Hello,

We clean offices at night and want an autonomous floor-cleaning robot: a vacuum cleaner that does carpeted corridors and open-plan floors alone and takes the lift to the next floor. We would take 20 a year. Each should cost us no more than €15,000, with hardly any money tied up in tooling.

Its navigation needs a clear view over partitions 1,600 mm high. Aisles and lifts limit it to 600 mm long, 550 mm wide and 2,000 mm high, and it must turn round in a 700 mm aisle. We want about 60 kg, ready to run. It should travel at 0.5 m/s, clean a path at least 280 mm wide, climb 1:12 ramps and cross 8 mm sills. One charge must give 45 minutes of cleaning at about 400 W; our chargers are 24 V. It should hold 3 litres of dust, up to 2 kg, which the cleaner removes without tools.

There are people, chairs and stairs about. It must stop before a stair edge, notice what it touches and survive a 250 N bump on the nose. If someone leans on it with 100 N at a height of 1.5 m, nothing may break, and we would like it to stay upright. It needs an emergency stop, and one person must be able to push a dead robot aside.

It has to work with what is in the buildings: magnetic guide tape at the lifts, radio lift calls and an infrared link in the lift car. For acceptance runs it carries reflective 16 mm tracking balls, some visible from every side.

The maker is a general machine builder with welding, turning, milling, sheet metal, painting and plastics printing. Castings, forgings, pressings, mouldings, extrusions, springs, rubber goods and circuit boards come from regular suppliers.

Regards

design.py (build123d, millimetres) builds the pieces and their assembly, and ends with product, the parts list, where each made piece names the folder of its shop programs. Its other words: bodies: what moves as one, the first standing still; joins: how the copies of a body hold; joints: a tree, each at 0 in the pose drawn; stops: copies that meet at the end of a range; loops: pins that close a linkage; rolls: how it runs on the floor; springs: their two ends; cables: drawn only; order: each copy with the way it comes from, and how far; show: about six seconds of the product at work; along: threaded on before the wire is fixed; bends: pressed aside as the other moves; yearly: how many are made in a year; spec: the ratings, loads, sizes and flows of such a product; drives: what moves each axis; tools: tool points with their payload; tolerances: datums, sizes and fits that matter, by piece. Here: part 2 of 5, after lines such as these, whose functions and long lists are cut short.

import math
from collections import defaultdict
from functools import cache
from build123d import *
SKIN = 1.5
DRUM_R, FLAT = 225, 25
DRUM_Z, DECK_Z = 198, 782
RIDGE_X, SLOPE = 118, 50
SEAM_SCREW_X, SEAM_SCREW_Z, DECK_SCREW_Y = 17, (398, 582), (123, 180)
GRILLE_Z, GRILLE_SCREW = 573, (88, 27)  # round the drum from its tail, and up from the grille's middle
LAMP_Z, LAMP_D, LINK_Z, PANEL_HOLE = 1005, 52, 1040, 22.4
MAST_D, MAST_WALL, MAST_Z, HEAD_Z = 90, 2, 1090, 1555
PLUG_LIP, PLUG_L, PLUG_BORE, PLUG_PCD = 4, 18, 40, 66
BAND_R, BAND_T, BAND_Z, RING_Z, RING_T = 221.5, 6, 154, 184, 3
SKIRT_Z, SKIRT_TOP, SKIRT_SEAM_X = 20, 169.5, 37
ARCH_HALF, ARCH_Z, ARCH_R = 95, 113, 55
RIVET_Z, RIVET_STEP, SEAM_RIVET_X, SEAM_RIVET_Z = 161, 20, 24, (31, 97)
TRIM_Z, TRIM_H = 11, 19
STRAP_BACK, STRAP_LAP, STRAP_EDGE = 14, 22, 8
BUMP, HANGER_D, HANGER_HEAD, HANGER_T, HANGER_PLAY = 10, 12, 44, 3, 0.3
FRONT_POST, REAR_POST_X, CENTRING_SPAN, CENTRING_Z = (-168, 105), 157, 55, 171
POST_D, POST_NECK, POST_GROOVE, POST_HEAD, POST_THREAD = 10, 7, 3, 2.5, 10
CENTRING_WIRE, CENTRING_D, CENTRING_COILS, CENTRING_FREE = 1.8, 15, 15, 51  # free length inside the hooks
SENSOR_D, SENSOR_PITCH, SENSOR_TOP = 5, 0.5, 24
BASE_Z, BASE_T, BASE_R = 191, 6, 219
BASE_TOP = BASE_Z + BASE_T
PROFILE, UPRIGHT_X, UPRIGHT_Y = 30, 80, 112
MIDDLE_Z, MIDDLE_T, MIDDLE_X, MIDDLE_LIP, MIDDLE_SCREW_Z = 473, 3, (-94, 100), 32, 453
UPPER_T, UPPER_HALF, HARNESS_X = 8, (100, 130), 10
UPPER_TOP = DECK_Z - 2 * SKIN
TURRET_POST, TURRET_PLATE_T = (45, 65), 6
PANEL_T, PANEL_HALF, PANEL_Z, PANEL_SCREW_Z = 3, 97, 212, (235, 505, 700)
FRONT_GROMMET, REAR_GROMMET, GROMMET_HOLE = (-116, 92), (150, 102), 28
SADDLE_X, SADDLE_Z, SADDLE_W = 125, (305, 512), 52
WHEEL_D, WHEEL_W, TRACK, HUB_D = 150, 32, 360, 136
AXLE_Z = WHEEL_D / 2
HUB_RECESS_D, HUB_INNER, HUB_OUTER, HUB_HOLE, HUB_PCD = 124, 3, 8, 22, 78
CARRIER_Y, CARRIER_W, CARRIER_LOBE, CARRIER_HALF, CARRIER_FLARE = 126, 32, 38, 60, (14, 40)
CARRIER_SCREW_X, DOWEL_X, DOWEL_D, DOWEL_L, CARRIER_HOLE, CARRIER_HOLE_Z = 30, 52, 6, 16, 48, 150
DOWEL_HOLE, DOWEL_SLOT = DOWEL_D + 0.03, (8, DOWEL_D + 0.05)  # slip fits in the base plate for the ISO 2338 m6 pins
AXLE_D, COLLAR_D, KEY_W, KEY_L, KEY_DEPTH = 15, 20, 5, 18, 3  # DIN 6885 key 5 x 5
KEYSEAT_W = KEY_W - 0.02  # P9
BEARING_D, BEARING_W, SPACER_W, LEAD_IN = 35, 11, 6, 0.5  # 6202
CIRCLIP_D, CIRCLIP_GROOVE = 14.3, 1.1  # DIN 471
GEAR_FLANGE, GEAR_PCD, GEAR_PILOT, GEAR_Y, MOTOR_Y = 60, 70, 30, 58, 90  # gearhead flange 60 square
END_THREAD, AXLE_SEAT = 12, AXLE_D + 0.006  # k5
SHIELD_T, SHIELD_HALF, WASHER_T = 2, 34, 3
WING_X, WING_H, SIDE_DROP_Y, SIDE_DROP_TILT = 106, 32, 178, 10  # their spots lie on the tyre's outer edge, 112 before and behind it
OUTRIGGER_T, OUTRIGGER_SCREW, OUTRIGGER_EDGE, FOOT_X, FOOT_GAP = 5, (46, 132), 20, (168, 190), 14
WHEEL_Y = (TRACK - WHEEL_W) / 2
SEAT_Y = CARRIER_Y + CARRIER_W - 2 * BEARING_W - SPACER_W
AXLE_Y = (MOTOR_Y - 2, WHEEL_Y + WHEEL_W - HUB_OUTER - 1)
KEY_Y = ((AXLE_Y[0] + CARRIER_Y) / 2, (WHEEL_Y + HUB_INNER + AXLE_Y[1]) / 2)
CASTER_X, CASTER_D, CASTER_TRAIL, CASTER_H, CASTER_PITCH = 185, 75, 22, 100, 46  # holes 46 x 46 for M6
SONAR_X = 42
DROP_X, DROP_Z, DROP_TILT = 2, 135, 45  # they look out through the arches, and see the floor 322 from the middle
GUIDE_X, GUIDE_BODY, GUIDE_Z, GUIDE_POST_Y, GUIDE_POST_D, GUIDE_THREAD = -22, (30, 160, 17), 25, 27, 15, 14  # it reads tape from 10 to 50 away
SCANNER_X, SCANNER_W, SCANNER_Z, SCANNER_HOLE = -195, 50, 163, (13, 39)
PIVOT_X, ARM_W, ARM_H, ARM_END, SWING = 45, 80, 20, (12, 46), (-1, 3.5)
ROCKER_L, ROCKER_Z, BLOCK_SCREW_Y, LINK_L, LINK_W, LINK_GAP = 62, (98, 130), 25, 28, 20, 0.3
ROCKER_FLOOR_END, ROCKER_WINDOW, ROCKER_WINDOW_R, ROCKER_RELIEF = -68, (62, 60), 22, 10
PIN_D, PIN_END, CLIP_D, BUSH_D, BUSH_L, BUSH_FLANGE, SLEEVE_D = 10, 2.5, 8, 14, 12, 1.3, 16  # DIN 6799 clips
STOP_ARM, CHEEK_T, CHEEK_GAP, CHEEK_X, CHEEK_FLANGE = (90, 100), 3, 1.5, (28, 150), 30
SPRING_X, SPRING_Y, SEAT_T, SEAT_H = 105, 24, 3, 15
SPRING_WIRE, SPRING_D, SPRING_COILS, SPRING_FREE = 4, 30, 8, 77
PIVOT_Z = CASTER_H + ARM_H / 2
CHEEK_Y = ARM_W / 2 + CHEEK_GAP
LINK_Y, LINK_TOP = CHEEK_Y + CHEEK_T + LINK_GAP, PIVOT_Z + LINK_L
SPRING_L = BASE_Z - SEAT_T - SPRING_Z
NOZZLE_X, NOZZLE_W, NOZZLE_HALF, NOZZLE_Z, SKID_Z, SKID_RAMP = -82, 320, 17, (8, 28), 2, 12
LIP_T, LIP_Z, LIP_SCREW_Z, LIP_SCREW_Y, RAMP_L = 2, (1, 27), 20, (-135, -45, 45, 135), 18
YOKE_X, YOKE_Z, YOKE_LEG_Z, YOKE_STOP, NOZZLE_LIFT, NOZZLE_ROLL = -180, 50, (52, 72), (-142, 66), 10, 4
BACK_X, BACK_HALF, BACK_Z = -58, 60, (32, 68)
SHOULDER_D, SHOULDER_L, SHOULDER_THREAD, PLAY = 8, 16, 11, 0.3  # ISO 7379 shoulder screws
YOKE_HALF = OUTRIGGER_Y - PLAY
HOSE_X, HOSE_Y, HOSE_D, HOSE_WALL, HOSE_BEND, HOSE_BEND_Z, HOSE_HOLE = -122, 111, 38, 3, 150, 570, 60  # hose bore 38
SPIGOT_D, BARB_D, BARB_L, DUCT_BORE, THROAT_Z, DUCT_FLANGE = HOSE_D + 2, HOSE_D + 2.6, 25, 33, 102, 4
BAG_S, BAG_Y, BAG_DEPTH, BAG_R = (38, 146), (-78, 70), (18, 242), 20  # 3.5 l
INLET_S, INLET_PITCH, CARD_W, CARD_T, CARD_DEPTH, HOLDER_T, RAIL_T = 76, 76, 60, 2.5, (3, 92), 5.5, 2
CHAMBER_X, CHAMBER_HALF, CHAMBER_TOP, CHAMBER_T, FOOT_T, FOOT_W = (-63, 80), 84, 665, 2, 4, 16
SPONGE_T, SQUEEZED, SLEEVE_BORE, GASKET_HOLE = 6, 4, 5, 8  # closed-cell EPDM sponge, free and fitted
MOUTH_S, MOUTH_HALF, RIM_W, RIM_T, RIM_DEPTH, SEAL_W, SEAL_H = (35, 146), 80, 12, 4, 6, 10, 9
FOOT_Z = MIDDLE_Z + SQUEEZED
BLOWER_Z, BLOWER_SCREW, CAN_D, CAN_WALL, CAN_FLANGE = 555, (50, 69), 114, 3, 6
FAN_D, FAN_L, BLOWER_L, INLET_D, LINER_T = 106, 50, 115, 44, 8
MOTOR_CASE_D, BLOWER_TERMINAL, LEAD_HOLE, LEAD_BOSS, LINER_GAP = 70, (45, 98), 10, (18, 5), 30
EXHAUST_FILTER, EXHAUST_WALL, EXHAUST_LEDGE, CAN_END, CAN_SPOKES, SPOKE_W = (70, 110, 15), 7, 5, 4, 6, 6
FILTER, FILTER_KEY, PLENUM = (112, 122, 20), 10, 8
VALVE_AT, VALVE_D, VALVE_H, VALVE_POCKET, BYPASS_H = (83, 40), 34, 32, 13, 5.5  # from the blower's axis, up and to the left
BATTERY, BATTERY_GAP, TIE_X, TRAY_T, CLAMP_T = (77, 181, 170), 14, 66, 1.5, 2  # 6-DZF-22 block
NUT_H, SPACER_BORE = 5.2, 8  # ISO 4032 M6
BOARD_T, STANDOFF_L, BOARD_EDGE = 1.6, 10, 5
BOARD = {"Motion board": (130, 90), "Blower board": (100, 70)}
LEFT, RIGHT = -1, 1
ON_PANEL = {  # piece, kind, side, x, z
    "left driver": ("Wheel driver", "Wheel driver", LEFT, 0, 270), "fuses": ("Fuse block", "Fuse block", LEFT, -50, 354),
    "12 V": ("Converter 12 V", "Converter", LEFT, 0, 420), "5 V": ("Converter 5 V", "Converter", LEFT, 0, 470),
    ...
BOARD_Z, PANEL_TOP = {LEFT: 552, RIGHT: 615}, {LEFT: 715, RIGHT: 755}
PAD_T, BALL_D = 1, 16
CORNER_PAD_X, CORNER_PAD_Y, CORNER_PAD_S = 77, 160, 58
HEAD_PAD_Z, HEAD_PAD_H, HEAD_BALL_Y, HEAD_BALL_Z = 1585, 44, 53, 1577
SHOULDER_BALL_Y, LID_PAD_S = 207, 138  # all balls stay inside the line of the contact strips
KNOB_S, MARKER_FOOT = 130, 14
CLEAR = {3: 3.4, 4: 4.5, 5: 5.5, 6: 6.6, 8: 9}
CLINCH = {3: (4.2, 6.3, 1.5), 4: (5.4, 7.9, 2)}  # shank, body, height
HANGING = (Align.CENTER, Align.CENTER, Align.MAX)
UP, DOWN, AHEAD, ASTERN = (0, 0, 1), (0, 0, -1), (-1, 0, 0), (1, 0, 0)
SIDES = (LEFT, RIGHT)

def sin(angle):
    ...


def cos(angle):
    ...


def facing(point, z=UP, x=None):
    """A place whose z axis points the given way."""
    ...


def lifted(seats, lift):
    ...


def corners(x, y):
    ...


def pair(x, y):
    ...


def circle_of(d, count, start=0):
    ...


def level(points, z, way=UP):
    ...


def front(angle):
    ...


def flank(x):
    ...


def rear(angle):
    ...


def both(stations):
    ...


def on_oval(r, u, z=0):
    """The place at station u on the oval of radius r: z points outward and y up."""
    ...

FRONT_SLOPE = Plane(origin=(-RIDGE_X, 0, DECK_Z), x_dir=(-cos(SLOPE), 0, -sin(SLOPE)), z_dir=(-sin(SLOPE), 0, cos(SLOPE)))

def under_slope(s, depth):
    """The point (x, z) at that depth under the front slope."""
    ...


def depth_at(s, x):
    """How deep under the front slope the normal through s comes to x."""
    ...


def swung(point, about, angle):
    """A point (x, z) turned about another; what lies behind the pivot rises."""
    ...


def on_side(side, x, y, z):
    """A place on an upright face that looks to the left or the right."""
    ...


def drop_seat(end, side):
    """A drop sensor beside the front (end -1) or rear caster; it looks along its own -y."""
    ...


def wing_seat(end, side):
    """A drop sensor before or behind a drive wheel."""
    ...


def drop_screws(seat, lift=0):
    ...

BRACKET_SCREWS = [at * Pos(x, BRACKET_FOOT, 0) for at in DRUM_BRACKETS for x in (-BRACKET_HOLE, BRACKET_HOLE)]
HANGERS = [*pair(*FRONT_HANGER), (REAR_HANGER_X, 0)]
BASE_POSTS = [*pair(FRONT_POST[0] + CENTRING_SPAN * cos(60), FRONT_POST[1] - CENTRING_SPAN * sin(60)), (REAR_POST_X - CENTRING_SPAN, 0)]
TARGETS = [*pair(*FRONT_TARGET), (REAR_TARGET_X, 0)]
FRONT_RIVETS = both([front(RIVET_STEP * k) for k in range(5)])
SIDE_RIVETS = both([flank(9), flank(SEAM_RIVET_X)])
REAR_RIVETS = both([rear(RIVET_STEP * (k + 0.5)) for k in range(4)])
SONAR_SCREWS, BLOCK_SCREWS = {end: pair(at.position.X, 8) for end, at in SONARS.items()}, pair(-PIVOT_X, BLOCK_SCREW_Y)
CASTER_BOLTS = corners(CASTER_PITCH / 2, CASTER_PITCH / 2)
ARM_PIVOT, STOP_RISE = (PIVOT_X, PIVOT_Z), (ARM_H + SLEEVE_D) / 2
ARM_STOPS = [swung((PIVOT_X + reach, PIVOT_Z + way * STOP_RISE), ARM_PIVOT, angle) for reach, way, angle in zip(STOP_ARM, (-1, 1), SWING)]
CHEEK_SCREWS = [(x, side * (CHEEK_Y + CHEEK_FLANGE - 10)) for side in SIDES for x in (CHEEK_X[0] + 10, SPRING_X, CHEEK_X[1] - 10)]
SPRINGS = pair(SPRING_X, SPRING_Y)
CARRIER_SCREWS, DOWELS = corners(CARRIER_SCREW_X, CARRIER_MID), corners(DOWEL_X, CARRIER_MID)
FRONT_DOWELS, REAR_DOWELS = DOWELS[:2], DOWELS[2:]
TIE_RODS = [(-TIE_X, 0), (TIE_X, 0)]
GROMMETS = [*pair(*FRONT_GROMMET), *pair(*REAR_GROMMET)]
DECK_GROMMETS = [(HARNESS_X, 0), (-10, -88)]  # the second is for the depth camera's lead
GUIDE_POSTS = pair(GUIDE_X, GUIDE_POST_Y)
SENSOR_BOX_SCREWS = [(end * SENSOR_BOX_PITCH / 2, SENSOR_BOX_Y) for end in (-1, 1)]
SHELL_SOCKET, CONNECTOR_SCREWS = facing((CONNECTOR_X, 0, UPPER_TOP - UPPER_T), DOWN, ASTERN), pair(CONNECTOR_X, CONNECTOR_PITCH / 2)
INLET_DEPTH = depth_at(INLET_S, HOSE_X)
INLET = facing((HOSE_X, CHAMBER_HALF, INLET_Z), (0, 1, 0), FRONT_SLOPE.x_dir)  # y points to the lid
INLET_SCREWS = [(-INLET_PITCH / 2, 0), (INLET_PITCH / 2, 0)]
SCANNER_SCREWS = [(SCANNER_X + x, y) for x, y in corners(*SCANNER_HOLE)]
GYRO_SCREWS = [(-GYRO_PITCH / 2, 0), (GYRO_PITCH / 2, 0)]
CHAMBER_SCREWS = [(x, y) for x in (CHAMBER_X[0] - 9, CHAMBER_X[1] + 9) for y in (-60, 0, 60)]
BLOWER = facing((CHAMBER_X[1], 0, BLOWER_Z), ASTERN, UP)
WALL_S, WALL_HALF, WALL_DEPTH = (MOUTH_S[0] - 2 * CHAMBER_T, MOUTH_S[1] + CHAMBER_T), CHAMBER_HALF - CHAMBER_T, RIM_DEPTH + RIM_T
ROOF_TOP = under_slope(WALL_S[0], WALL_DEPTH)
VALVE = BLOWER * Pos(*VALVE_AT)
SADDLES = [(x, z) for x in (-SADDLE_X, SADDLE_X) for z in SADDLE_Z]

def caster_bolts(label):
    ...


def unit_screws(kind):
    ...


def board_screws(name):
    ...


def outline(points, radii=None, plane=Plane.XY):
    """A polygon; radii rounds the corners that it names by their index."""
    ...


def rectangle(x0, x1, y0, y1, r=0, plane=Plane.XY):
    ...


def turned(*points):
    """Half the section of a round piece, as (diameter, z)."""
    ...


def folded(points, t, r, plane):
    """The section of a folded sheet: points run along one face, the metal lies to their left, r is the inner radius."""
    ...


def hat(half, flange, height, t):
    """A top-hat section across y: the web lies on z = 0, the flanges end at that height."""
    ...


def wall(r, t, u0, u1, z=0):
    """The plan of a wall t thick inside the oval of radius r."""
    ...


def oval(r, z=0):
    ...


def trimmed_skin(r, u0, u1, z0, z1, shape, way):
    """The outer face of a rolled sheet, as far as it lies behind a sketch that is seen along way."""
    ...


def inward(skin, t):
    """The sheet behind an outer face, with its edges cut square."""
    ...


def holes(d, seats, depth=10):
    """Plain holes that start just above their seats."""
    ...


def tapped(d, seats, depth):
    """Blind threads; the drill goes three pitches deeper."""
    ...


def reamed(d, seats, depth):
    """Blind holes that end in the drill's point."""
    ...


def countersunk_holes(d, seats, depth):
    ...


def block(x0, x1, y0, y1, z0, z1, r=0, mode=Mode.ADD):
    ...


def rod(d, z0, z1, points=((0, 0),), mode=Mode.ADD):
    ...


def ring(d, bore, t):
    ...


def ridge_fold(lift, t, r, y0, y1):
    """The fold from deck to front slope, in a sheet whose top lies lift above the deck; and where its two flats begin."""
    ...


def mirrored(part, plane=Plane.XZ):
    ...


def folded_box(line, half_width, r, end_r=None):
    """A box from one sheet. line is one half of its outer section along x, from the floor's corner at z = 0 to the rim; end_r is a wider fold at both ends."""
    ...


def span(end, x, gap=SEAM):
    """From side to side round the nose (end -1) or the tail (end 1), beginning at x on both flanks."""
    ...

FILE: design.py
def skirt(end, rivets):
    """Half of the skirt, with the arch in which the caster swings."""
    arch = [(-300, 0), (-ARCH_HALF, 0), (-ARCH_HALF, ARCH_Z), (ARCH_HALF, ARCH_Z), (ARCH_HALF, 0), (300, 0), (300, 300), (-300, 300)]
    with BuildPart() as p:
        add(inward(trimmed_skin(BAND_R + SKIN, *span(end, SKIRT_SEAM_X), SKIRT_Z, SKIRT_TOP, outline(arch, {2: ARCH_R, 3: ARCH_R}, Plane.YZ), ASTERN), SKIN))
        holes(3.1, [on_oval(BAND_R + SKIN, u, z) for u, z in rivets])
    return p.part


SEAM_RIVETS = [(u, z) for u in both([flank(SEAM_RIVET_X)]) for z in SEAM_RIVET_Z]


def make_front_skirt():
    return skirt(-1, [(u, RIVET_Z) for u in FRONT_RIVETS + SIDE_RIVETS] + SEAM_RIVETS)


def make_rear_skirt():
    return skirt(1, [(u, RIVET_Z) for u in REAR_RIVETS])


def make_skirt_strap():
    middle, half = sum(SEAM_RIVET_Z) / 2, (SEAM_RIVET_Z[1] - SEAM_RIVET_Z[0]) / 2
    with BuildPart() as p:
        extrude(wall(BAND_R, SKIN, flank(SEAM_RIVET_X - STRAP_BACK), flank(SKIRT_SEAM_X + STRAP_LAP)), half + STRAP_EDGE, both=True)
        holes(3.1, [on_oval(BAND_R, flank(SEAM_RIVET_X), z - middle) for z in SEAM_RIVET_Z])
    return p.part


def make_skirt_trim():
    """Hangs from the inside of the skirt; it is notched for the strap, on either side of the robot."""
    angle = math.degrees(math.asin(ARCH_HALF / BAND_R))
    with BuildPart() as p:
        extrude(wall(BAND_R, SKIN, front(angle), rear(angle), TRIM_Z), TRIM_H, dir=UP)
        for end in (-1, 1):
            stations = sorted(flank(end * x) for x in (SEAM_RIVET_X - STRAP_BACK - 1, SKIRT_SEAM_X + STRAP_LAP + 1))
            extrude(wall(BAND_R + 1, SKIN + 2, *stations, SEAM_RIVET_Z[0] - STRAP_EDGE - 0.5), TRIM_H, dir=UP, mode=Mode.SUBTRACT)
    return p.part


SLIDE_PAD_T, SLIDE_PAD_BORE = BASE_Z - RING_Z - RING_T - HANGER_PLAY, HANGER_D + 0.1
HANGER_Z = RING_Z - SLIDE_PAD_T
HANGER_NECK = BASE_Z - HANGER_Z


def make_bumper_hanger():
    """A flanged sleeve under the base plate; the ring floats on it between two slide pads."""
    with BuildPart() as p:
        revolve(turned((CLEAR[6], -HANGER_T), (HANGER_HEAD - 1, -HANGER_T), (HANGER_HEAD, 0.5 - HANGER_T), (HANGER_HEAD, 0), (HANGER_D, 0),
                       (HANGER_D, HANGER_NECK - 0.3), (HANGER_D - 0.6, HANGER_NECK), (CLEAR[6], HANGER_NECK)), Axis.Z)
    return p.part


def make_slide_pad():
    with BuildPart() as p:
        revolve(turned((SLIDE_PAD_BORE, 0), (HANGER_HEAD - 1, 0), (HANGER_HEAD, 0.5), (HANGER_HEAD, SLIDE_PAD_T), (SLIDE_PAD_BORE, SLIDE_PAD_T)), Axis.Z)
    return p.part


def post_length(seat_z):
    return seat_z - CENTRING_Z + POST_GROOVE / 2 + POST_HEAD


def spring_post(seat_z):
    """A bobbin with a groove for the spring's hook; z runs from its seat."""
    end = post_length(seat_z)
    groove = (end - POST_HEAD - POST_GROOVE, end - POST_HEAD)
    with BuildPart() as p:
        revolve(turned((0, 0), (POST_D, 0), (POST_D, groove[0]), (POST_NECK, groove[0]), (POST_NECK, groove[1]), (POST_D, groove[1]),
                       (POST_D, end - 0.5), (POST_D - 1, end), (0, end)), Axis.Z)
        tapped(4, [facing((0, 0, 0), DOWN)], POST_THREAD)
    return p.part


def make_ring_post():
    return spring_post(RING_Z)


def make_base_post():
    return spring_post(BASE_Z)


CENTRING_L = CENTRING_SPAN + POST_NECK  # inside the hooks, which go round the far side of each neck


def make_centring_spring():
    return ring(CENTRING_D, CENTRING_D - 2 * CENTRING_WIRE, CENTRING_L)


# ---------------------------------------------------------------- marker pads

def make_corner_pad_left():
    """Lies over the ridge at a corner of the deck."""
    outer = 203
    fold, deck_x, slope_s = ridge_fold(PAD_T, PAD_T, 2 * SKIN, -outer, -CORNER_PAD_Y)
    with BuildPart() as p:
        deck = [(deck_x, -CORNER_PAD_Y), (-CORNER_PAD_X, -CORNER_PAD_Y), (-CORNER_PAD_X, -outer - 14), (deck_x, -outer)]
        extrude(outline(deck, plane=Plane.XY.offset(DECK_Z)), PAD_T, dir=UP)
        add(fold)
        slope = [(slope_s, CORNER_PAD_Y), (CORNER_PAD_S, CORNER_PAD_Y), (CORNER_PAD_S - 4, outer - 18), (slope_s, outer)]
        extrude(outline(slope, plane=FRONT_SLOPE), PAD_T, dir=FRONT_SLOPE.z_dir)
    return p.part


def make_corner_pad_right():
    return mirrored(make_corner_pad_left())


def make_corner_tab_left():
    """Continues the corner pad down the drum."""
    shape = outline([(-105, 779), (-117, 779), (-151, 739), (-151, 736), (-130, 724), (-105, 776)], plane=Plane.XZ)
    with BuildPart() as p:
        add(inward(trimmed_skin(DRUM_R + PAD_T, front(45), front(80), 700, DECK_Z, shape, (0, 1, 0)), PAD_T))
    return p.part


def make_corner_tab_right():
    return mirrored(make_corner_tab_left())


def make_shoulder_pad():
    with BuildPart() as p:
        y, z = DRUM_R + PAD_T, DECK_Z + PAD_T
        extrude(folded([(y, z - 55), (y, z), (y - 36, z)], PAD_T, PAD_T, Plane.YZ), 35, both=True)
    return p.part


def make_lid_pad():
    with BuildPart() as p:
        block(-26, 26, -33, 33, 0, PAD_T, 1)
        holes(MARKER_FOOT + 0.4, [Pos(KNOB_S - LID_PAD_S, 0, PAD_T)])
    return p.part


def make_head_pad():
    """Wraps a corner of the head's tray, which is its origin."""
    with BuildPart() as p:
        extrude(folded([(PAD_T, -46), (PAD_T, PAD_T), (-16, PAD_T)], PAD_T, PAD_T, Plane.XY), HEAD_PAD_H / 2, both=True)
    return p.part


# ---------------------------------------------------------------- frame

def make_base_plate():
    """Of steel: it takes many threads, and keeps the centre of mass below 400 mm."""
    top = BASE_T
    with BuildPart() as p:
        extrude(oval(BASE_R), BASE_T)
        block(SCANNER_X - 28, SCANNER_X + 28, -31, 31, 0, top, 3, Mode.SUBTRACT)
        holes(HOSE_HOLE, level([(HOSE_X - 2, 0)], top))
        holes(GROMMET_HOLE, level(GROMMETS, top))
        holes(CLEAR[8], level(corners(UPRIGHT_X, UPRIGHT_Y) + CARRIER_SCREWS, top))
        holes(DOWEL_HOLE, level(FRONT_DOWELS, top))  # the front dowel places each wheel carrier
        with BuildSketch(), Locations(*REAR_DOWELS):  # the rear one only aims it, and is free fore and aft
            SlotOverall(*DOWEL_SLOT)
        extrude(amount=top, mode=Mode.SUBTRACT)
        holes(CLEAR[6], level(TIE_RODS, top))
        countersunk_holes(6, level(GUIDE_POSTS, top), top)
        countersunk_holes(8, level(BLOCK_SCREWS, top), top)
        holes(SENSOR_D, level(TARGETS, top))  # M5 x 0.5 for the bumper sensors
        holes(6, level(HANGERS, top))
        holes(5, level(SPRINGS + CHEEK_SCREWS, top))
        holes(CLEAR[4], level(BASE_POSTS, top))
        holes(4, level([(at.position.X, at.position.Y) for at in BRACKET_SCREWS] + SCANNER_SCREWS + GYRO_SCREWS + SENSOR_BOX_SCREWS, top))
    return p.part


def profile_points():
    """30 x 30 profile with an 8 mm slot in each face, as (x, y, corner radius)."""
    half = PROFILE / 2
    slot = [(half, 4.1), (half - 2.2, 4.1), (half - 2.2, 8.25), (half - 5.5, 8.25), (half - 9, 4)]
    side = [(x, -y, 0.4) for x, y in slot] + [(x, y, 0.4) for x, y in slot[::-1]] + [(half, half, 2)]
    return [(x * cos(a) - y * sin(a), x * sin(a) + y * cos(a), r) for a in (0, 90, 180, 270) for x, y, r in side]


@cache
def profile_section():
    points = profile_points()
    return outline([q[:2] for q in points], {k: q[2] for k, q in enumerate(points)})


def profile_length(length):
    with BuildPart() as p:
        extrude(profile_section(), length, dir=UP)
        tapped(8, [facing((0, 0, 0), DOWN), Pos(0, 0, length)], 20)
    return p.part


UPRIGHT_L = UPPER_TOP - UPPER_T - BASE_TOP
TURRET_POST_L = MAST_Z - TURRET_PLATE_T - UPPER_TOP


def make_upright():
    """Threads across its core set the height of the middle deck and of the side panels."""
    with BuildPart() as p:
        add(profile_length(UPRIGHT_L))
        holes(6, [on_side(RIGHT, 0, PROFILE / 2, z - BASE_TOP) for z in (*PANEL_SCREW_Z, MIDDLE_SCREW_Z)], PROFILE)
    return p.part


def make_turret_post():
    return profile_length(TURRET_POST_L)


MIDDLE_HALF = UPRIGHT_Y - PROFILE / 2


def make_middle_deck():
    with BuildPart() as p:
        line = [(MIDDLE_HALF, -MIDDLE_LIP), (MIDDLE_HALF, 0), (-MIDDLE_HALF, 0), (-MIDDLE_HALF, -MIDDLE_LIP)]
        extrude(folded(line, MIDDLE_T, MIDDLE_T, Plane.YZ.offset(MIDDLE_X[0])), MIDDLE_X[1] - MIDDLE_X[0], dir=ASTERN)
        holes(CLEAR[4], level(CHAMBER_SCREWS, 0))
        holes(CLEAR[6], [on_side(side, x, MIDDLE_HALF, MIDDLE_SCREW_Z - MIDDLE_Z) for x, side in corners(UPRIGHT_X, 1)])
    return p.part


def make_upper_deck():
    with BuildPart() as p:
        block(-UPPER_HALF[0], UPPER_HALF[0], -UPPER_HALF[1], UPPER_HALF[1], 0, UPPER_T, 8)
        block(SEAM_SCREW_X - 20, SEAM_SCREW_X + 20, -DECK_SCREW_Y[1] - 14, DECK_SCREW_Y[1] + 14, 0, UPPER_T, 8)
        for lightening in ((-88, -20, -42, 42), (40, 88, -42, 42), (-56, -4, 90, 118)):
            block(*lightening, 0, UPPER_T, 8, Mode.SUBTRACT)
        countersunk_holes(8, level(corners(UPRIGHT_X, UPRIGHT_Y), UPPER_T), UPPER_T)
        holes(CLEAR[8], level(corners(*TURRET_POST), UPPER_T))
        holes(4, level([(SEAM_SCREW_X, side * y) for y in DECK_SCREW_Y for side in SIDES] + CONNECTOR_SCREWS, UPPER_T))
        holes(GROMMET_HOLE, level(DECK_GROMMETS, UPPER_T))
    return p.part


def make_turret_plate():
    x, y = TURRET_POST[0] + 17, TURRET_POST[1] + 17
    with BuildPart() as p:
        block(-x, x, -y, y, 0, TURRET_PLATE_T, 6)
        holes(CLEAR[8], level(corners(*TURRET_POST), TURRET_PLATE_T))
        holes(CLEAR[6], level(circle_of(PLUG_PCD, 6), TURRET_PLATE_T))
        holes(PLUG_BORE, [Pos(0, 0, TURRET_PLATE_T)])
    return p.part


def side_panel(side, board):
    """Carries the controls of one side; its origin is on its outer face, level with the floor, and y points up."""
    with BuildPart() as p:
        block(-PANEL_HALF, PANEL_HALF, PANEL_Z, PANEL_TOP[side], -PANEL_T, 0, 5)
        for z in SADDLE_Z:
            block(-SADDLE_X - SADDLE_W / 2, SADDLE_X + SADDLE_W / 2, z - 9, z + 9, -PANEL_T, 0, 5)
        holes(CLINCH[4][0], level(SADDLES, 0))
        holes(CLEAR[6], level([(x, z) for x in (-UPRIGHT_X, UPRIGHT_X) for z in PANEL_SCREW_Z], 0))
        for _, kind, where, x, z in ON_PANEL.values():
            if where == side:
                holes(CLINCH[4][0], level([(u - side * x, v + z) for u, v in unit_screws(kind)], 0))
        holes(4.2, level([(u, v + BOARD_Z[side]) for u, v in board_screws(board)], 0))
    return p.part


def make_left_panel():
    return side_panel(LEFT, "Motion board")


def make_right_panel():
    return side_panel(RIGHT, "Blower board")


def bare_board(name):
    w, h = BOARD[name]
    with BuildPart() as p:
        block(-w / 2, w / 2, -h / 2, h / 2, 0, BOARD_T)
        holes(3.2, level(board_screws(name), BOARD_T))
    return p.part


def make_motion_board():
    return bare_board("Motion board")


def make_blower_board():
    return bare_board("Blower board")


def make_battery_tray():
    with BuildPart() as p:
        add(folded_box([(BATTERY[0] + BATTERY_GAP / 2 + 2 * TRAY_T + 0.5, z) for z in (0, 22)], BATTERY[1] / 2 + 2 * TRAY_T + 0.5, TRAY_T))
        holes(CLEAR[6], level(pair(0, TIE_X), TRAY_T))
    return p.part


def make_battery_spacer():
    return ring(BATTERY_GAP, SPACER_BORE, BATTERY[2] + SQUEEZED - NUT_H)


BATTERY_PAD_X, BATTERY_PAD_W = 15, 14


def make_battery_pad():
    """Takes up the batteries' tolerance under the clamp."""
    with BuildPart() as p:
        block(-BATTERY_PAD_W / 2, BATTERY_PAD_W / 2, -TIE_X - 16, TIE_X + 16, -SPONGE_T, 0, 2)
    return p.part


FUSE_SCREWS = pair(0, 18)


def make_battery_clamp():
    with BuildPart() as p:
        extrude(folded([(-26, 14), (-26, 0), (26, 0), (26, 14)], CLAMP_T, CLAMP_T, Plane.XZ), TIE_X + 18, both=True)
        holes(CLEAR[6], level(pair(0, TIE_X), CLAMP_T))
        holes(CLEAR[4], level(FUSE_SCREWS, CLAMP_T))
    return p.part


GUIDE_TOP = GUIDE_Z + GUIDE_BODY[2]


def make_sensor_post():
    length = BASE_Z - GUIDE_TOP
    with BuildPart() as p:
        rod(GUIDE_POST_D, 0, length)
        tapped(6, [facing((0, 0, 0), DOWN), Pos(0, 0, length)], GUIDE_THREAD)
    return p.part


SCANNER_HAT_H = BASE_TOP + 2 * SKIN - SCANNER_Z


def make_scanner_bracket():
    with BuildPart() as p:
        extrude(hat(SCANNER_W / 2 + 2 * SKIN + 0.5, SCANNER_HOLE[1] + 7, SCANNER_HAT_H, SKIN), 22, both=True)
        holes(CLEAR[4], level(corners(*SCANNER_HOLE), SCANNER_HAT_H), 3)
        holes(CLEAR[3], level(pair(0, 16), SKIN))
    return p.part


# ---------------------------------------------------------------- drive module; z runs outward along the axle

GEAR_SCREWS = circle_of(GEAR_PCD, 4, 45)
CARRIER_TOP = BASE_Z - AXLE_Z
DOWEL_DEPTH = DOWEL_L - BASE_T + 1


def carrier_outline():
    """About the axle; x points up."""
    half = [(-CARRIER_LOBE, CARRIER_LOBE), (CARRIER_FLARE[0], CARRIER_LOBE), (CARRIER_FLARE[1], CARRIER_HALF), (CARRIER_TOP, CARRIER_HALF)]
    return half + [(x, -y) for x, y in half[::-1]], dict(enumerate((13, 20, 12, 2, 2, 12, 20, 13)))


CARRIER_SIDE_SCREWS = pair(OUTRIGGER_SCREW[1] - AXLE_Z, OUTRIGGER_SCREW[0])


def make_wheel_carrier():
    """Bolted and dowelled under the base plate. The gearhead's pilot and the bearing seat are bored in one setting."""
    top = lambda y: [facing((CARRIER_TOP, k * y, CARRIER_W / 2), ASTERN) for k in (-1, 1)]
    with BuildPart() as p:
        extrude(outline(*carrier_outline()), CARRIER_W, dir=UP)
        rod(GEAR_PILOT, 0, SEAT_Y - CARRIER_Y, mode=Mode.SUBTRACT)
        rod(BEARING_D, SEAT_Y - CARRIER_Y, CARRIER_W, mode=Mode.SUBTRACT)
        chamfer([edge for z in (0, -1) for wire in p.faces().sort_by(Axis.Z)[z].inner_wires() for edge in wire.edges()], LEAD_IN)
        holes(CARRIER_HOLE, [Pos(CARRIER_HOLE_Z - AXLE_Z, 0, CARRIER_W)], CARRIER_W)
        holes(CLEAR[5], level(GEAR_SCREWS, CARRIER_W), CARRIER_W)
        tapped(8, top(CARRIER_SCREW_X) + level(CARRIER_SIDE_SCREWS, 0, DOWN), 18)
        reamed(DOWEL_D, top(DOWEL_X), DOWEL_DEPTH + 2)
    return p.part


SHIELD = on_side(LEFT, 0, CARRIER_Y + CARRIER_W, AXLE_Z)

def make_bearing_shield():
    """Holds the outer rings; its two wings carry a drop sensor before and one behind the wheel."""
    reach = SIDE_DROP_Y + 8 - CARRIER_Y - CARRIER_W
    with BuildPart() as p:
        wings = folded([(-WING_X, reach), (-WING_X, 0), (WING_X, 0), (WING_X, reach)], SHIELD_T, SHIELD_T, Plane.XZ.offset(-SHIELD_HALF))
        extrude(wings, WING_H, dir=(0, -1, 0))
        extrude(outline([(-SHIELD_HALF, -SHIELD_HALF), (SHIELD_HALF, -SHIELD_HALF), (SHIELD_HALF, SHIELD_HALF), (-SHIELD_HALF, SHIELD_HALF)], {0: 9, 1: 9}), SHIELD_T, dir=UP)
        holes(COLLAR_D + 3, [Pos(0, 0, SHIELD_T)])
        holes(CLEAR[5], level(GEAR_SCREWS, SHIELD_T))
        holes(3, [SHIELD.inverse() * at for end in (-1, 1) for at in drop_screws(wing_seat(end, LEFT))])
    return p.part


def make_outrigger():
    """Bridges the gearmotor. Its feet catch the robot when it is pushed over a corner, and its front leg carries the nozzle's yoke. y is the height."""
    (inner, outer), (x, z) = FOOT_X, OUTRIGGER_SCREW
    leg = lambda end: [(end * u, v) for u, v in ((CARRIER_HALF, z + OUTRIGGER_EDGE), (outer, YOKE_Z + 12), (outer, FOOT_GAP), (inner, FOOT_GAP),
                                                 (inner, YOKE_Z - 10), (inner - 33, YOKE_Z + 5), (x + 4, z - OUTRIGGER_EDGE))]
    radii = (12, 20, 10, 10, 8, 20, 12)
    with BuildPart() as p:
        extrude(outline(leg(-1) + leg(1)[::-1], dict(enumerate(radii + radii[::-1]))), OUTRIGGER_T, dir=UP)
        holes(CLEAR[8], level([(-x, z), (x, z)], OUTRIGGER_T))
        holes(6, level([(YOKE_X, YOKE_Z), YOKE_STOP], OUTRIGGER_T))
    return p.part


def make_inner_spacer():
    return ring(COLLAR_D, AXLE_D + 0.2, SPACER_W)


def make_outer_spacer():
    return ring(BEARING_D - 0.2, GEAR_PILOT, SPACER_W)


def make_axle():
    """z is the distance from the robot's middle. A circlip holds the inner rings on their k5 seat against the collar; the gearhead's hollow shaft floats on its key."""
    (inner, outer), slide, seat = AXLE_Y, AXLE_D - 0.03, AXLE_SEAT
    groove, collar = SEAT_Y - CIRCLIP_GROOVE, (CARRIER_Y + CARRIER_W, WHEEL_Y + HUB_INNER)
    with BuildPart() as p:
        revolve(turned((0, inner), (slide - 1, inner), (slide, inner + 0.5), (slide, groove), (CIRCLIP_D, groove), (CIRCLIP_D, SEAT_Y), (seat, SEAT_Y), (seat, collar[0]),
                       (COLLAR_D, collar[0]), (COLLAR_D, collar[1]), (slide, collar[1]), (slide, outer - 0.5), (slide - 1, outer), (0, outer)), Axis.Z)
        tapped(6, [Pos(0, 0, outer)], END_THREAD)
        for y in KEY_Y:
            with BuildSketch(Plane(origin=(AXLE_D / 2 - KEY_DEPTH, 0, y), x_dir=UP, z_dir=ASTERN)):
                SlotOverall(KEY_L, KEYSEAT_W)
            extrude(amount=KEY_DEPTH, mode=Mode.SUBTRACT)
    return p.part


def make_end_washer():
    return ring(22, CLEAR[6], WASHER_T)


KEYWAY_TO = AXLE_D / 2 + 2.3


def make_wheel_hub():
    web = (HUB_INNER, WHEEL_W - HUB_OUTER)
    with BuildPart() as p:
        revolve(turned((AXLE_D, web[0] + 0.5), (AXLE_D + 1, web[0]), (HUB_RECESS_D, web[0]), (HUB_RECESS_D, 0), (HUB_D, 0), (HUB_D, WHEEL_W),
                       (HUB_RECESS_D, WHEEL_W), (HUB_RECESS_D, web[1]), (AXLE_D, web[1])), Axis.Z)
        holes(HUB_HOLE, level(circle_of(HUB_PCD, 6, 30), web[1]), WHEEL_W)
        block(0, KEYWAY_TO, -KEY_W / 2, KEY_W / 2, 0, WHEEL_W, mode=Mode.SUBTRACT)
    return p.part


def make_tyre():
    with BuildPart() as p:
        revolve(outline([(HUB_D / 2, 0), (WHEEL_D / 2, 0), (WHEEL_D / 2, WHEEL_W), (HUB_D / 2, WHEEL_W)], {1: 4, 2: 4}, Plane.XZ), Axis.Z)
    return p.part


# ---------------------------------------------------------------- caster suspension

def make_swing_arm():
    """Carries the rear caster and the rear sonar. Its origin is on the floor, under the robot's middle."""
    with BuildPart() as p:
        block(-ARM_END[0], CASTER_X + ARM_END[1], -ARM_W / 2, ARM_W / 2, CASTER_H, CASTER_H + ARM_H)
        holes(BUSH_D, [on_side(RIGHT, PIVOT_X, ARM_W / 2, PIVOT_Z)], ARM_W)
        holes(PIN_D, [on_side(RIGHT, 0, ARM_W / 2, PIVOT_Z)], ARM_W)
        holes(6, level([(CASTER_X + x, y) for x, y in CASTER_BOLTS], CASTER_H + ARM_H), ARM_H)
        holes(CLEAR[3], level(SONAR_SCREWS[1], CASTER_H + ARM_H), ARM_H)
        tapped(5, level(SPRINGS, CASTER_H + ARM_H), 12)
    return p.part


def make_caster_rocker():
    """Carries the front caster. Its floor braces both sides and has a window for the nozzle's neck; they turn on the pivot block, and end over the swing arm's nose."""
    (low, high), outer, knee, eye = ROCKER_Z, CHEEK_Y + CHEEK_T, CASTER_H + 2 * CHEEK_T + 1, -CASTER_X - DROP_X
    nose, heel, end, boss = -CASTER_X - ROCKER_L / 2, ROCKER_L / 2 - CASTER_X, ARM_END[0], ROCKER_FLOOR_END + ROCKER_RELIEF
    window_l, window_w = ROCKER_WINDOW
    shape = [(nose, knee), (boss, knee), (boss, low), (end - PIVOT_X, low), (end, LINK_TOP - 6), (end, LINK_TOP + end), (-end, LINK_TOP + end),
             (heel, high), (eye + 16, DROP_Z + 16), (eye - 16, DROP_Z + 16), (nose, high)]
    with BuildPart() as p:
        channel = folded([(-outer, knee), (-outer, CASTER_H), (outer, CASTER_H), (outer, knee)], CHEEK_T, CHEEK_T, Plane.YZ.offset(nose))
        extrude(channel, ROCKER_FLOOR_END - nose, dir=ASTERN)
        block(-CASTER_X - SONAR_X - 7, -CASTER_X, -16, 16, CASTER_H, CASTER_H + CHEEK_T, 3)
        block(heel, heel + window_l, -window_w / 2, window_w / 2, CASTER_H, CASTER_H + CHEEK_T, ROCKER_WINDOW_R, Mode.SUBTRACT)
        for side in SIDES:
            extrude(outline(shape, dict.fromkeys(range(2, 10), 8), Plane.XZ.offset(-side * CHEEK_Y)), CHEEK_T, dir=(0, side, 0))
        holes(ROCKER_RELIEF, [on_side(side, boss - ROCKER_RELIEF / 2, outer, knee) for side in SIDES])
        holes(PIN_D, [on_side(side, x, outer, z) for side in SIDES for x, z in ((-PIVOT_X, PIVOT_Z), (0, LINK_TOP))])
        holes(CLEAR[6], lifted(caster_bolts("front"), CHEEK_T))
        holes(CLEAR[3], level(SONAR_SCREWS[-1], CASTER_H + CHEEK_T))
        holes(3, [at for side in SIDES for at in drop_screws(drop_seat(-1, side))])
    return p.part


def make_caster_link():
    with BuildPart() as p:
        with BuildSketch():
            SlotCenterToCenter(LINK_L, LINK_W)
            with GridLocations(LINK_L, 0, 2, 1):
                Circle(PIN_D / 2, mode=Mode.SUBTRACT)
        extrude(amount=CHEEK_T)
    return p.part


def make_pivot_block():
    with BuildPart() as p:
        block(-PIVOT_X - ARM_H / 2, ARM_H / 2 - PIVOT_X, -ARM_W / 2, ARM_W / 2, ROCKER_Z[0], BASE_Z)
        holes(BUSH_D, [on_side(RIGHT, -PIVOT_X, ARM_W / 2, PIVOT_Z)], ARM_W)
        tapped(8, level(BLOCK_SCREWS, BASE_Z), 18)
    return p.part


def make_pivot_bush():
    seat, flange = BUSH_D + 0.05, BUSH_D + 4
    with BuildPart() as p:
        revolve(turned((PIN_D, BUSH_FLANGE - 0.3), (PIN_D + 0.6, BUSH_FLANGE), (flange, BUSH_FLANGE), (flange, 0), (seat, 0), (seat, 1 - BUSH_L), (seat - 0.6, -BUSH_L),
                       (PIN_D, -BUSH_L)), Axis.Z)
    return p.part


CLIP_Y, CLIP_GROOVE = {"Pivot pin": LINK_Y, "Link pin": LINK_Y + CHEEK_T + LINK_GAP}, 1.1


def clipped_pin(clip_y):
    body, end = PIN_D - 0.07, clip_y + CLIP_GROOVE + PIN_END
    side = [(0, end), (body - 1, end), (body, end - 0.5), (body, clip_y + CLIP_GROOVE), (CLIP_D, clip_y + CLIP_GROOVE), (CLIP_D, clip_y), (body, clip_y)]
    with BuildPart() as p:
        revolve(turned(*side, *[(d, -z) for d, z in side[::-1]]), Axis.Z)
    return p.part


def make_pivot_pin():
    """Two carry the levers, and two the stops."""
    return clipped_pin(CLIP_Y["Pivot pin"])


def make_link_pin():
    return clipped_pin(CLIP_Y["Link pin"])


def make_stop_sleeve():
    return ring(SLEEVE_D, PIN_D, ARM_W + 2)


def make_cheek_right():
    (x0, x1), (lower, upper), eye, knee = CHEEK_X, ARM_STOPS, CASTER_X + DROP_X, BASE_Z - 3 * CHEEK_T
    web = [(x0, knee), (x0, PIVOT_Z - 12), (lower[0] + 13, lower[1] - 16), (eye + 16, DROP_Z - 12), (eye + 16, DROP_Z + 16), (x1, DROP_Z + 26), (x1, knee)]
    window = [(x0 + 24, PIVOT_Z + 14), (upper[0] - 22, PIVOT_Z + 4), (upper[0] - 22, knee - 14), (x0 + 24, knee - 14)]
    inner_face = Plane.XZ.offset(-CHEEK_Y)
    with BuildPart() as p:
        extrude(outline(web, {1: 14, 2: 14, 3: 10, 4: 10, 5: 8}, inner_face), CHEEK_T, dir=(0, 1, 0))
        extrude(outline(window, dict.fromkeys(range(4), 8), inner_face), CHEEK_T, dir=(0, 1, 0), mode=Mode.SUBTRACT)
        flange = folded([(CHEEK_Y + CHEEK_FLANGE, BASE_Z), (CHEEK_Y, BASE_Z), (CHEEK_Y, knee)], CHEEK_T, CHEEK_T, Plane.YZ.offset(x0))
        extrude(flange, x1 - x0, dir=ASTERN)
        holes(PIN_D, [on_side(RIGHT, x, CHEEK_Y + CHEEK_T, z) for x, z in (ARM_PIVOT, *ARM_STOPS)])
        holes(CLEAR[5], level([(x, y) for x, y in CHEEK_SCREWS if y > 0], BASE_Z))
        holes(3, drop_screws(drop_seat(1, RIGHT)))
    return p.part


def make_cheek_left():
    return mirrored(make_cheek_right())


def make_spring_seat():
    spigot = SPRING_D - 2 * SPRING_WIRE - 0.6
    with BuildPart() as p:
        revolve(turned((CLEAR[5], 0), (SPRING_D + 2, 0), (SPRING_D + 2, SEAT_T), (spigot, SEAT_T), (spigot, SEAT_T + 3), (spigot - 4, SEAT_H), (CLEAR[5], SEAT_H)), Axis.Z)
    return p.part


def make_wheel_spring():
    return ring(SPRING_D, SPRING_D - 2 * SPRING_WIRE, SPRING_L)


# ---------------------------------------------------------------- cleaning unit

def funnel(rows):
    """Rounded rectangles (z, middle x, across x, across y) for a loft."""
    return [rectangle(x - a / 2, x + a / 2, -b / 2, b / 2, a / 2 - 1, Plane.XY.offset(z)).face() for z, x, a, b in rows]


def lip_screws(lift=0, ends=(-1, 1)):
    return [facing((end * (NOZZLE_HALF + lift), y, LIP_SCREW_Z), (end, 0, 0)) for end in ends for y in LIP_SCREW_Y]


def hose_spigot(root, mouth):
    """A barbed hose end."""
    barb = mouth - math.copysign(6, mouth - root)
    return turned((0, root), (SPIGOT_D, root), (SPIGOT_D, barb), (BARB_D, barb), (HOSE_D - 1.6, mouth), (0, mouth))


LEG_Y = (YOKE_HALF - SHOULDER_L + 2 * PLAY, YOKE_HALF)
LUG_Y = (LEG_Y[0] + 2, LEG_Y[1] - 2)
LUG_Z = YOKE_Z + (YOKE_LEG_Z[0] - YOKE_Z - LUG_Y[1] * sin(NOZZLE_ROLL)) / cos(NOZZLE_ROLL)


def make_nozzle():
    """Its neck leans forward to the hose. The flat back bears on the yoke, and a lug under each leg ends its roll."""
    half, (mouth, top), lean, back = NOZZLE_W / 2, NOZZLE_Z, HOSE_X - NOZZLE_X, BACK_X - NOZZLE_X
    with BuildPart() as p:
        block(-NOZZLE_HALF, NOZZLE_HALF, -half, half, mouth, top, 2)
        for side in SIDES:
            skid = [(-NOZZLE_HALF, mouth), (SKID_RAMP - NOZZLE_HALF, SKID_Z), (NOZZLE_HALF - SKID_RAMP, SKID_Z), (NOZZLE_HALF, mouth)]
            extrude(outline(skid, plane=Plane.XZ.offset(side * (half - 2))), 3, dir=(0, side, 0))
            block(-8, 8, *sorted(side * y for y in LUG_Y), top, LUG_Z)
        loft(funnel([(top, 0, 24, NOZZLE_W - 4), (48, -3, 28, 150), (74, lean / 2, 36, 64), (THROAT_Z, lean, 41, 41)]), ruled=True)
        revolve(Pos(lean, 0) * hose_spigot(THROAT_Z, THROAT_Z + BARB_L), Axis((lean, 0, 0), UP))
        block(-6, back, -BACK_HALF, BACK_HALF, *BACK_Z, 2)
        loft(funnel([(mouth - 1, 0, 18, NOZZLE_W - 12), (top - 3, 0, 18, NOZZLE_W - 12), (45, -3, 21, 142), (72, lean / 2 + 1, 29, 57), (THROAT_Z - 2, lean + 1, 30, 30)]),
             ruled=True, mode=Mode.SUBTRACT)
        rod(DUCT_BORE, THROAT_Z - 4, THROAT_Z + BARB_L, [(lean, 0)], Mode.SUBTRACT)
        holes(2.2, lip_screws(), 6.8)
        holes(7, [facing((back, 0, YOKE_Z), ASTERN)], 13)
    return p.part


def make_nozzle_yoke():
    """Two legs and a cross bar. A shoulder screw in the slot of each leg ends its swing."""
    (low, high), bar = YOKE_LEG_Z, (BACK_X + PLAY / 2, BACK_X + SHOULDER_L - PLAY / 2)
    leg = [(YOKE_X - 11, YOKE_Z - 11), (YOKE_STOP[0] + 14, low - 6), (YOKE_STOP[0] + 24, low), (bar[1], low), (bar[1], high), (YOKE_STOP[0] - 12, high + 6), (YOKE_X - 11, YOKE_Z + 9)]
    beam = [(BACK_HALF + 4, BACK_Z[0]), (LEG_Y[0] - 10, low), (YOKE_HALF, low), (YOKE_HALF, high)]
    ends = [Vector(*swung(YOKE_STOP, (YOKE_X, YOKE_Z), -angle)) for angle in (0, NOZZLE_LIFT)]
    with BuildPart() as p:
        extrude(outline(beam + [(-y, z) for y, z in beam[::-1]], plane=Plane.YZ.offset(bar[0])), bar[1] - bar[0], dir=ASTERN)
        for side in SIDES:
            extrude(outline(leg, {0: 10, 5: 20, 6: 10}, Plane.XZ.offset(side * LEG_Y[0])), LEG_Y[1] - LEG_Y[0], dir=(0, -side, 0))
        with BuildSketch(Plane.XZ):
            with Locations((YOKE_X, YOKE_Z)):
                Circle((SHOULDER_D + PLAY) / 2)
            with Locations((ends[0] + ends[1]) / 2):
                SlotOverall((ends[1] - ends[0]).length + SHOULDER_D, SHOULDER_D + 2 * PLAY, rotation=Vector(1, 0).get_signed_angle(ends[1] - ends[0], Vector(UP)))
        extrude(amount=YOKE_HALF, both=True, mode=Mode.SUBTRACT)
        holes(SHOULDER_D + PLAY, [facing((bar[1], 0, YOKE_Z), ASTERN)], SHOULDER_L)
    return p.part


def make_nozzle_ramp():
    """Clamps the front lip, and lifts the nozzle over whatever has passed under the skirt."""
    (mouth, top), face = NOZZLE_Z, -NOZZLE_HALF - LIP_T
    with BuildPart() as p:
        section = [(face, mouth), (face, top), (face - RAMP_L, top), (face - RAMP_L, top - 3), (face - SKIN, mouth)]
        extrude(outline(section, plane=Plane.XZ), NOZZLE_W / 2 - 3, both=True)
        holes(CLEAR[3], lip_screws(LIP_T + SKIN, [-1]))
        holes(7, lip_screws(LIP_T + RAMP_L, [-1]), RAMP_L - SKIN)
    return p.part


def lip(notches):
    with BuildPart() as p:
        block(-NOZZLE_W / 2 + 3, NOZZLE_W / 2 - 3, *LIP_Z, 0, LIP_T)
        holes(CLEAR[3], level([(y, LIP_SCREW_Z) for y in LIP_SCREW_Y], LIP_T))
        for k in range(notches):
            x = (k + 0.5) * NOZZLE_W / notches - NOZZLE_W / 2
            block(x - 7, x + 7, -4, NOZZLE_Z[0], 0, LIP_T, 3, Mode.SUBTRACT)
    return p.part


def make_front_lip():
    return lip(8)


def make_rear_lip():
    return lip(0)


def make_lip_clamp():
    with BuildPart() as p:
        block(-NOZZLE_W / 2 + 3, NOZZLE_W / 2 - 3, LIP_SCREW_Z - 7, LIP_SCREW_Z + 7, 0, SKIN, 2)
        holes(CLEAR[3], level([(y, LIP_SCREW_Z) for y in LIP_SCREW_Y], SKIN))
    return p.part


def inlet_flange(t):
    with BuildSketch() as sketch:
        SlotOverall(INLET_PITCH + 12, HOSE_D + 8)
    extrude(sketch.sketch, t)


ELBOW_R = HOSE_Y - CHAMBER_HALF - DUCT_FLANGE
ELBOW_TURN = Rot(0, 0, SLOPE - 90)  # its x axis points down


def make_bag_inlet():
    """An elbow on the chamber's side. It fills the bag from the top, so nothing runs back when the blower stops."""
    bend = ELBOW_TURN * Pos(ELBOW_R, 0, DUCT_FLANGE)
    spigot = bend * facing((0, 0, ELBOW_R), ASTERN)
    with BuildPart() as p:
        inlet_flange(DUCT_FLANGE)
        add(spigot * Solid.revolve(hose_spigot(0, BARB_L + 5).face(), 360, Axis.Z))
        for d, mode in ((HOSE_D, Mode.ADD), (DUCT_BORE, Mode.SUBTRACT)):
            revolve(Face(Wire.make_circle(d / 2, Plane.XY.offset(DUCT_FLANGE))), Axis(bend.position, Plane(bend).y_dir), 90, mode)
        holes(DUCT_BORE, [Pos(0, 0, DUCT_FLANGE - 0.5)], DUCT_FLANGE)
        holes(DUCT_BORE, [spigot * Pos(0, 0, BARB_L + 5)], BARB_L + 5)
        holes(CLEAR[4], level(INLET_SCREWS, DUCT_FLANGE))
    return p.part


CARD_Y = (INLET_DEPTH - CARD_DEPTH[1], INLET_DEPTH - CARD_DEPTH[0])


def make_bag_holder():
    """Two rails on the inside of the chamber, open toward the lid (y), take the bag's card."""
    half, card, high, top = INLET_PITCH / 2 + 5, CARD_W / 2 + 0.3, HOLDER_T + CARD_T + RAIL_T, CARD_Y[1] - 14
    with BuildPart() as p:
        block(-half, half, CARD_Y[0] - 4, top, -high, 0, 4)
        block(-card, card, CARD_Y[0], top, -HOLDER_T - CARD_T, -HOLDER_T, mode=Mode.SUBTRACT)
        block(4 - card, card - 4, CARD_Y[0] + 4, top, -high, -HOLDER_T, mode=Mode.SUBTRACT)
        lead_in = [(top + 1, -HOLDER_T), (top + 1, 1.2 - HOLDER_T), (top - 6, -HOLDER_T)]
        extrude(outline(lead_in, plane=Plane.YZ), card, both=True, mode=Mode.SUBTRACT)
        holes(DUCT_BORE, [Pos()])
        holes(5, level(INLET_SCREWS, 0), 8)
    return p.part


def chamber_frame(t, hole):
    with BuildPart() as p:
        block(CHAMBER_X[0] - FOOT_W, CHAMBER_X[1] + FOOT_W, -CHAMBER_HALF - 6, CHAMBER_HALF + 6, 0, t, 4)
        block(CHAMBER_X[0] + 4, CHAMBER_X[1] - 4, -CHAMBER_HALF + 4, CHAMBER_HALF - 4, 0, t, 4, Mode.SUBTRACT)
        holes(hole, level(CHAMBER_SCREWS, t))
    return p.part


def make_chamber_foot():
    return chamber_frame(FOOT_T, 4)


def make_foot_gasket():
    return chamber_frame(SPONGE_T, GASKET_HOLE - 0.3)


def make_gasket_sleeve():
    """Lies in the foot gasket, and stops its screw at a third of squeeze."""
    return ring(GASKET_HOLE, SLEEVE_BORE, SQUEEZED)


WALL_Z = FOOT_Z + FOOT_T
SHELF_TOP, SHELF_FOOT = (under_slope(WALL_S[1], depth) for depth in (WALL_DEPTH, depth_at(WALL_S[1], CHAMBER_X[0])))


def chamber_side():
    shape = [(CHAMBER_X[0], WALL_Z), (CHAMBER_X[1], WALL_Z), (CHAMBER_X[1], CHAMBER_TOP), ROOF_TOP, SHELF_TOP, SHELF_FOOT]
    extrude(outline(shape, {2: 2 * CHAMBER_T, 5: CHAMBER_T}, Plane.XZ), CHAMBER_T / 2, both=True)


def make_chamber_side():
    with BuildPart() as p:
        chamber_side()
    return p.part


def make_chamber_inlet_side():
    seat = Pos(0, CHAMBER_T / 2 - CHAMBER_HALF) * INLET
    with BuildPart() as p:
        chamber_side()
        holes(DUCT_BORE, [seat])
        holes(CLEAR[4], [seat * Pos(x, y) for x, y in INLET_SCREWS])
    return p.part


def make_chamber_front():
    """The shelf on which the bag slides in."""
    with BuildPart() as p:
        extrude(folded([SHELF_TOP, SHELF_FOOT, (CHAMBER_X[0], WALL_Z)], CHAMBER_T, CHAMBER_T, Plane.XZ), WALL_HALF, both=True)
    return p.part


def make_chamber_back():
    with BuildPart() as p:
        extrude(folded([(CHAMBER_X[1], WALL_Z), (CHAMBER_X[1], CHAMBER_TOP), ROOF_TOP], CHAMBER_T, CHAMBER_T, Plane.XZ), WALL_HALF, both=True)
        holes(INLET_D, [BLOWER], 3)
        holes(CLEAR[4], [BLOWER * Pos(u, v) for u, v in corners(*BLOWER_SCREW)], 3)
        holes(PANEL_HOLE, [VALVE], 3)
    return p.part


def mouth(margin):
    """The opening through which bag and filter come out, grown by a margin."""
    (top, low), half = MOUTH_S, MOUTH_HALF + margin
    return outline([(top - margin, -half), (low + margin, -half), (low + margin, half), (top - margin, half)], dict(enumerate(r + margin for r in (6, BAG_R, BAG_R, 6))))


def make_chamber_rim():
    with BuildPart() as p:
        extrude(mouth(RIM_W), RIM_T, dir=DOWN)
        extrude(mouth(0), RIM_T, dir=DOWN, mode=Mode.SUBTRACT)
    return p.part


def filter_outline(play=0):
    """One corner is cut off, so that it fits one way only."""
    u, v = FILTER[0] / 2 + play, FILTER[1] / 2 + play
    return outline([(-u, -v), (u, -v), (u, v), (FILTER_KEY - u, v), (-u, v - FILTER_KEY)], plane=Plane.XY.offset(-PLENUM))


def make_filter_holder():
    """A frame on the chamber's back wall; the filter is pushed in from the front, and the suction draws it on to its seat.

    A cap over the relief valve and a channel under the seat lead the valve's air past the filter."""
    (high, wide, thick), (u, v), (x, y), r = FILTER, BLOWER_SCREW, VALVE_AT, VALVE_D / 2
    with BuildPart() as p:
        block(-high / 2 - 4, high / 2 + 4, -v - 6, v + 6, -PLENUM - thick, 0, 5)
        for skin, mode in ((CAN_WALL, Mode.ADD), (0, Mode.SUBTRACT)):
            block(high / 2 + 4 - skin, x, y - r - skin, y + r + skin, -VALVE_POCKET - skin, 0, mode=mode)
            rod(VALVE_D + 2 * skin, -VALVE_POCKET - skin, 0, [VALVE_AT], mode)
        block(high / 4, x, y - r, y + r, -BYPASS_H, 0, mode=Mode.SUBTRACT)
        extrude(filter_outline(), thick, dir=DOWN, mode=Mode.SUBTRACT)
        block(7 - high / 2, high / 2 - 7, 7 - wide / 2, wide / 2 - 7, -PLENUM, 0, 12, Mode.SUBTRACT)
        holes(5, level(corners(u, v), 0), 10)
    return p.part


CAN_L, CAN_BORE = BLOWER_L + 2 * SQUEEZED, CAN_D - 2 * CAN_WALL
EXHAUST_X, EXHAUST_SEAT = GRILLE_Z - BLOWER_Z, CAN_L + CAN_END + PLENUM + CAN_WALL
CAN_TO_TAIL = FLAT + DRUM_R - CHAMBER_X[1]
BLOWER_LEAD = facing((0, -(CAN_D - CAN_WALL + LEAD_BOSS[1]) / 2, SQUEEZED + BLOWER_TERMINAL[1]), (0, -1, 0))


def exhaust_outline(margin, z):
    """The exhaust filter's edge, grown by a margin."""
    u, v = EXHAUST_FILTER[0] / 2 + margin, EXHAUST_FILTER[1] / 2 + margin
    return rectangle(EXHAUST_X - u, EXHAUST_X + u, -v, v, 3, Plane.XY.offset(z))


def make_blower_can():
    """All the air goes along the motor, between the spokes of the end wall, and through the exhaust filter in a box whose rim follows the drum."""
    (u, v), bore, end, liner = BLOWER_SCREW, CAN_BORE, CAN_L + CAN_END, CAN_BORE - 2 * LINER_T
    with BuildPart() as p:
        block(-u - 12, u + 12, -v - 8, v + 8, 0, CAN_FLANGE, 8)
        rod(CAN_D, 0, EXHAUST_SEAT)
        extrude(exhaust_outline(EXHAUST_WALL, CAN_L), CAN_TO_TAIL - CAN_L, dir=UP)
        extrude(BLOWER.inverse() * oval(DRUM_R - SKIN - SQUEEZED, BLOWER_Z), CAN_D, both=True, mode=Mode.INTERSECT)
        revolve(turned((0, 0), (bore + 2, 0), (bore, 1), (bore, CAN_L), (66, CAN_L), (66, CAN_L - 3), (60.4, CAN_L - 3), (60.4, CAN_L), (34, CAN_L), (34, end),
                       (bore, end), (bore, end + PLENUM), (0, end + PLENUM)), Axis.Z, mode=Mode.SUBTRACT)
        with BuildSketch(Plane.XY.offset(CAN_L)):
            Circle(liner / 2)
            Circle(MOTOR_CASE_D / 2, mode=Mode.SUBTRACT)
            with PolarLocations(liner / 2, CAN_SPOKES):
                Rectangle(liner / 2, SPOKE_W, mode=Mode.SUBTRACT)
        extrude(amount=CAN_END, mode=Mode.SUBTRACT)
        extrude(exhaust_outline(-EXHAUST_LEDGE, end), EXHAUST_SEAT - end, dir=UP, mode=Mode.SUBTRACT)
        extrude(exhaust_outline(0, EXHAUST_SEAT), CAN_TO_TAIL - EXHAUST_SEAT, dir=UP, mode=Mode.SUBTRACT)
        with Locations(BLOWER_LEAD):
            Cylinder(LEAD_BOSS[0] / 2, LEAD_BOSS[1], align=HANGING)
        holes(LEAD_HOLE, [BLOWER_LEAD])
        holes(CLEAR[4], level(corners(u, v), CAN_FLANGE))
    return p.part


def make_blower_seal():
    """It has the area of the mount at the other end, so that both are squeezed alike."""
    return ring(68, INLET_D, SPONGE_T)


def make_blower_mount():
    return ring(60, 30, SPONGE_T)


def make_silencer():
    """Its ends leave a gap for the motor's lead."""
    r = CAN_BORE / 2
    with BuildPart() as p:
        revolve(rectangle(r - LINER_T, r, FAN_L + 12, CAN_L, plane=Plane.XZ).rotate(Axis.Z, LINER_GAP / 2 - 90), Axis.Z, 360 - LINER_GAP)
    return p.part


# ---------------------------------------------------------------- bought parts

def hexagon(across_flats, z0, z1, mode=Mode.ADD):
    extrude(outline(circle_of(across_flats / cos(30), 6), plane=Plane.XY.offset(z0)), z1 - z0, dir=UP, mode=mode)


def shank(d, length):
    return [(d, 0), (d, 0.12 * d - length), (0.77 * d, -length), (0, -length)]


def button_screw(d, length):
    head, high = {3: 5.7, 4: 7.6, 5: 9.5, 6: 10.5}[d], 0.55 * d
    with BuildPart() as p:
        revolve(turned((0, high), (0.8 * d, high), (0.9 * head, 0.4 * high), (head, 0.15 * high), (head, 0), *shank(d, length)), Axis.Z)
        hexagon({3: 2, 4: 2.5, 5: 3, 6: 4}[d], 0.4 * high, high, Mode.SUBTRACT)
    return p.part


def cap_screw(d, length):
    head = {4: 7, 5: 8.5, 6: 10, 8: 13}[d]
    with BuildPart() as p:
        revolve(turned((0, d), (0.9 * head, d), (head, 0.9 * d), (head, 0), *shank(d, length)), Axis.Z)
        hexagon({4: 3, 5: 4, 6: 5, 8: 6}[d], 0.45 * d, d, Mode.SUBTRACT)
    return p.part
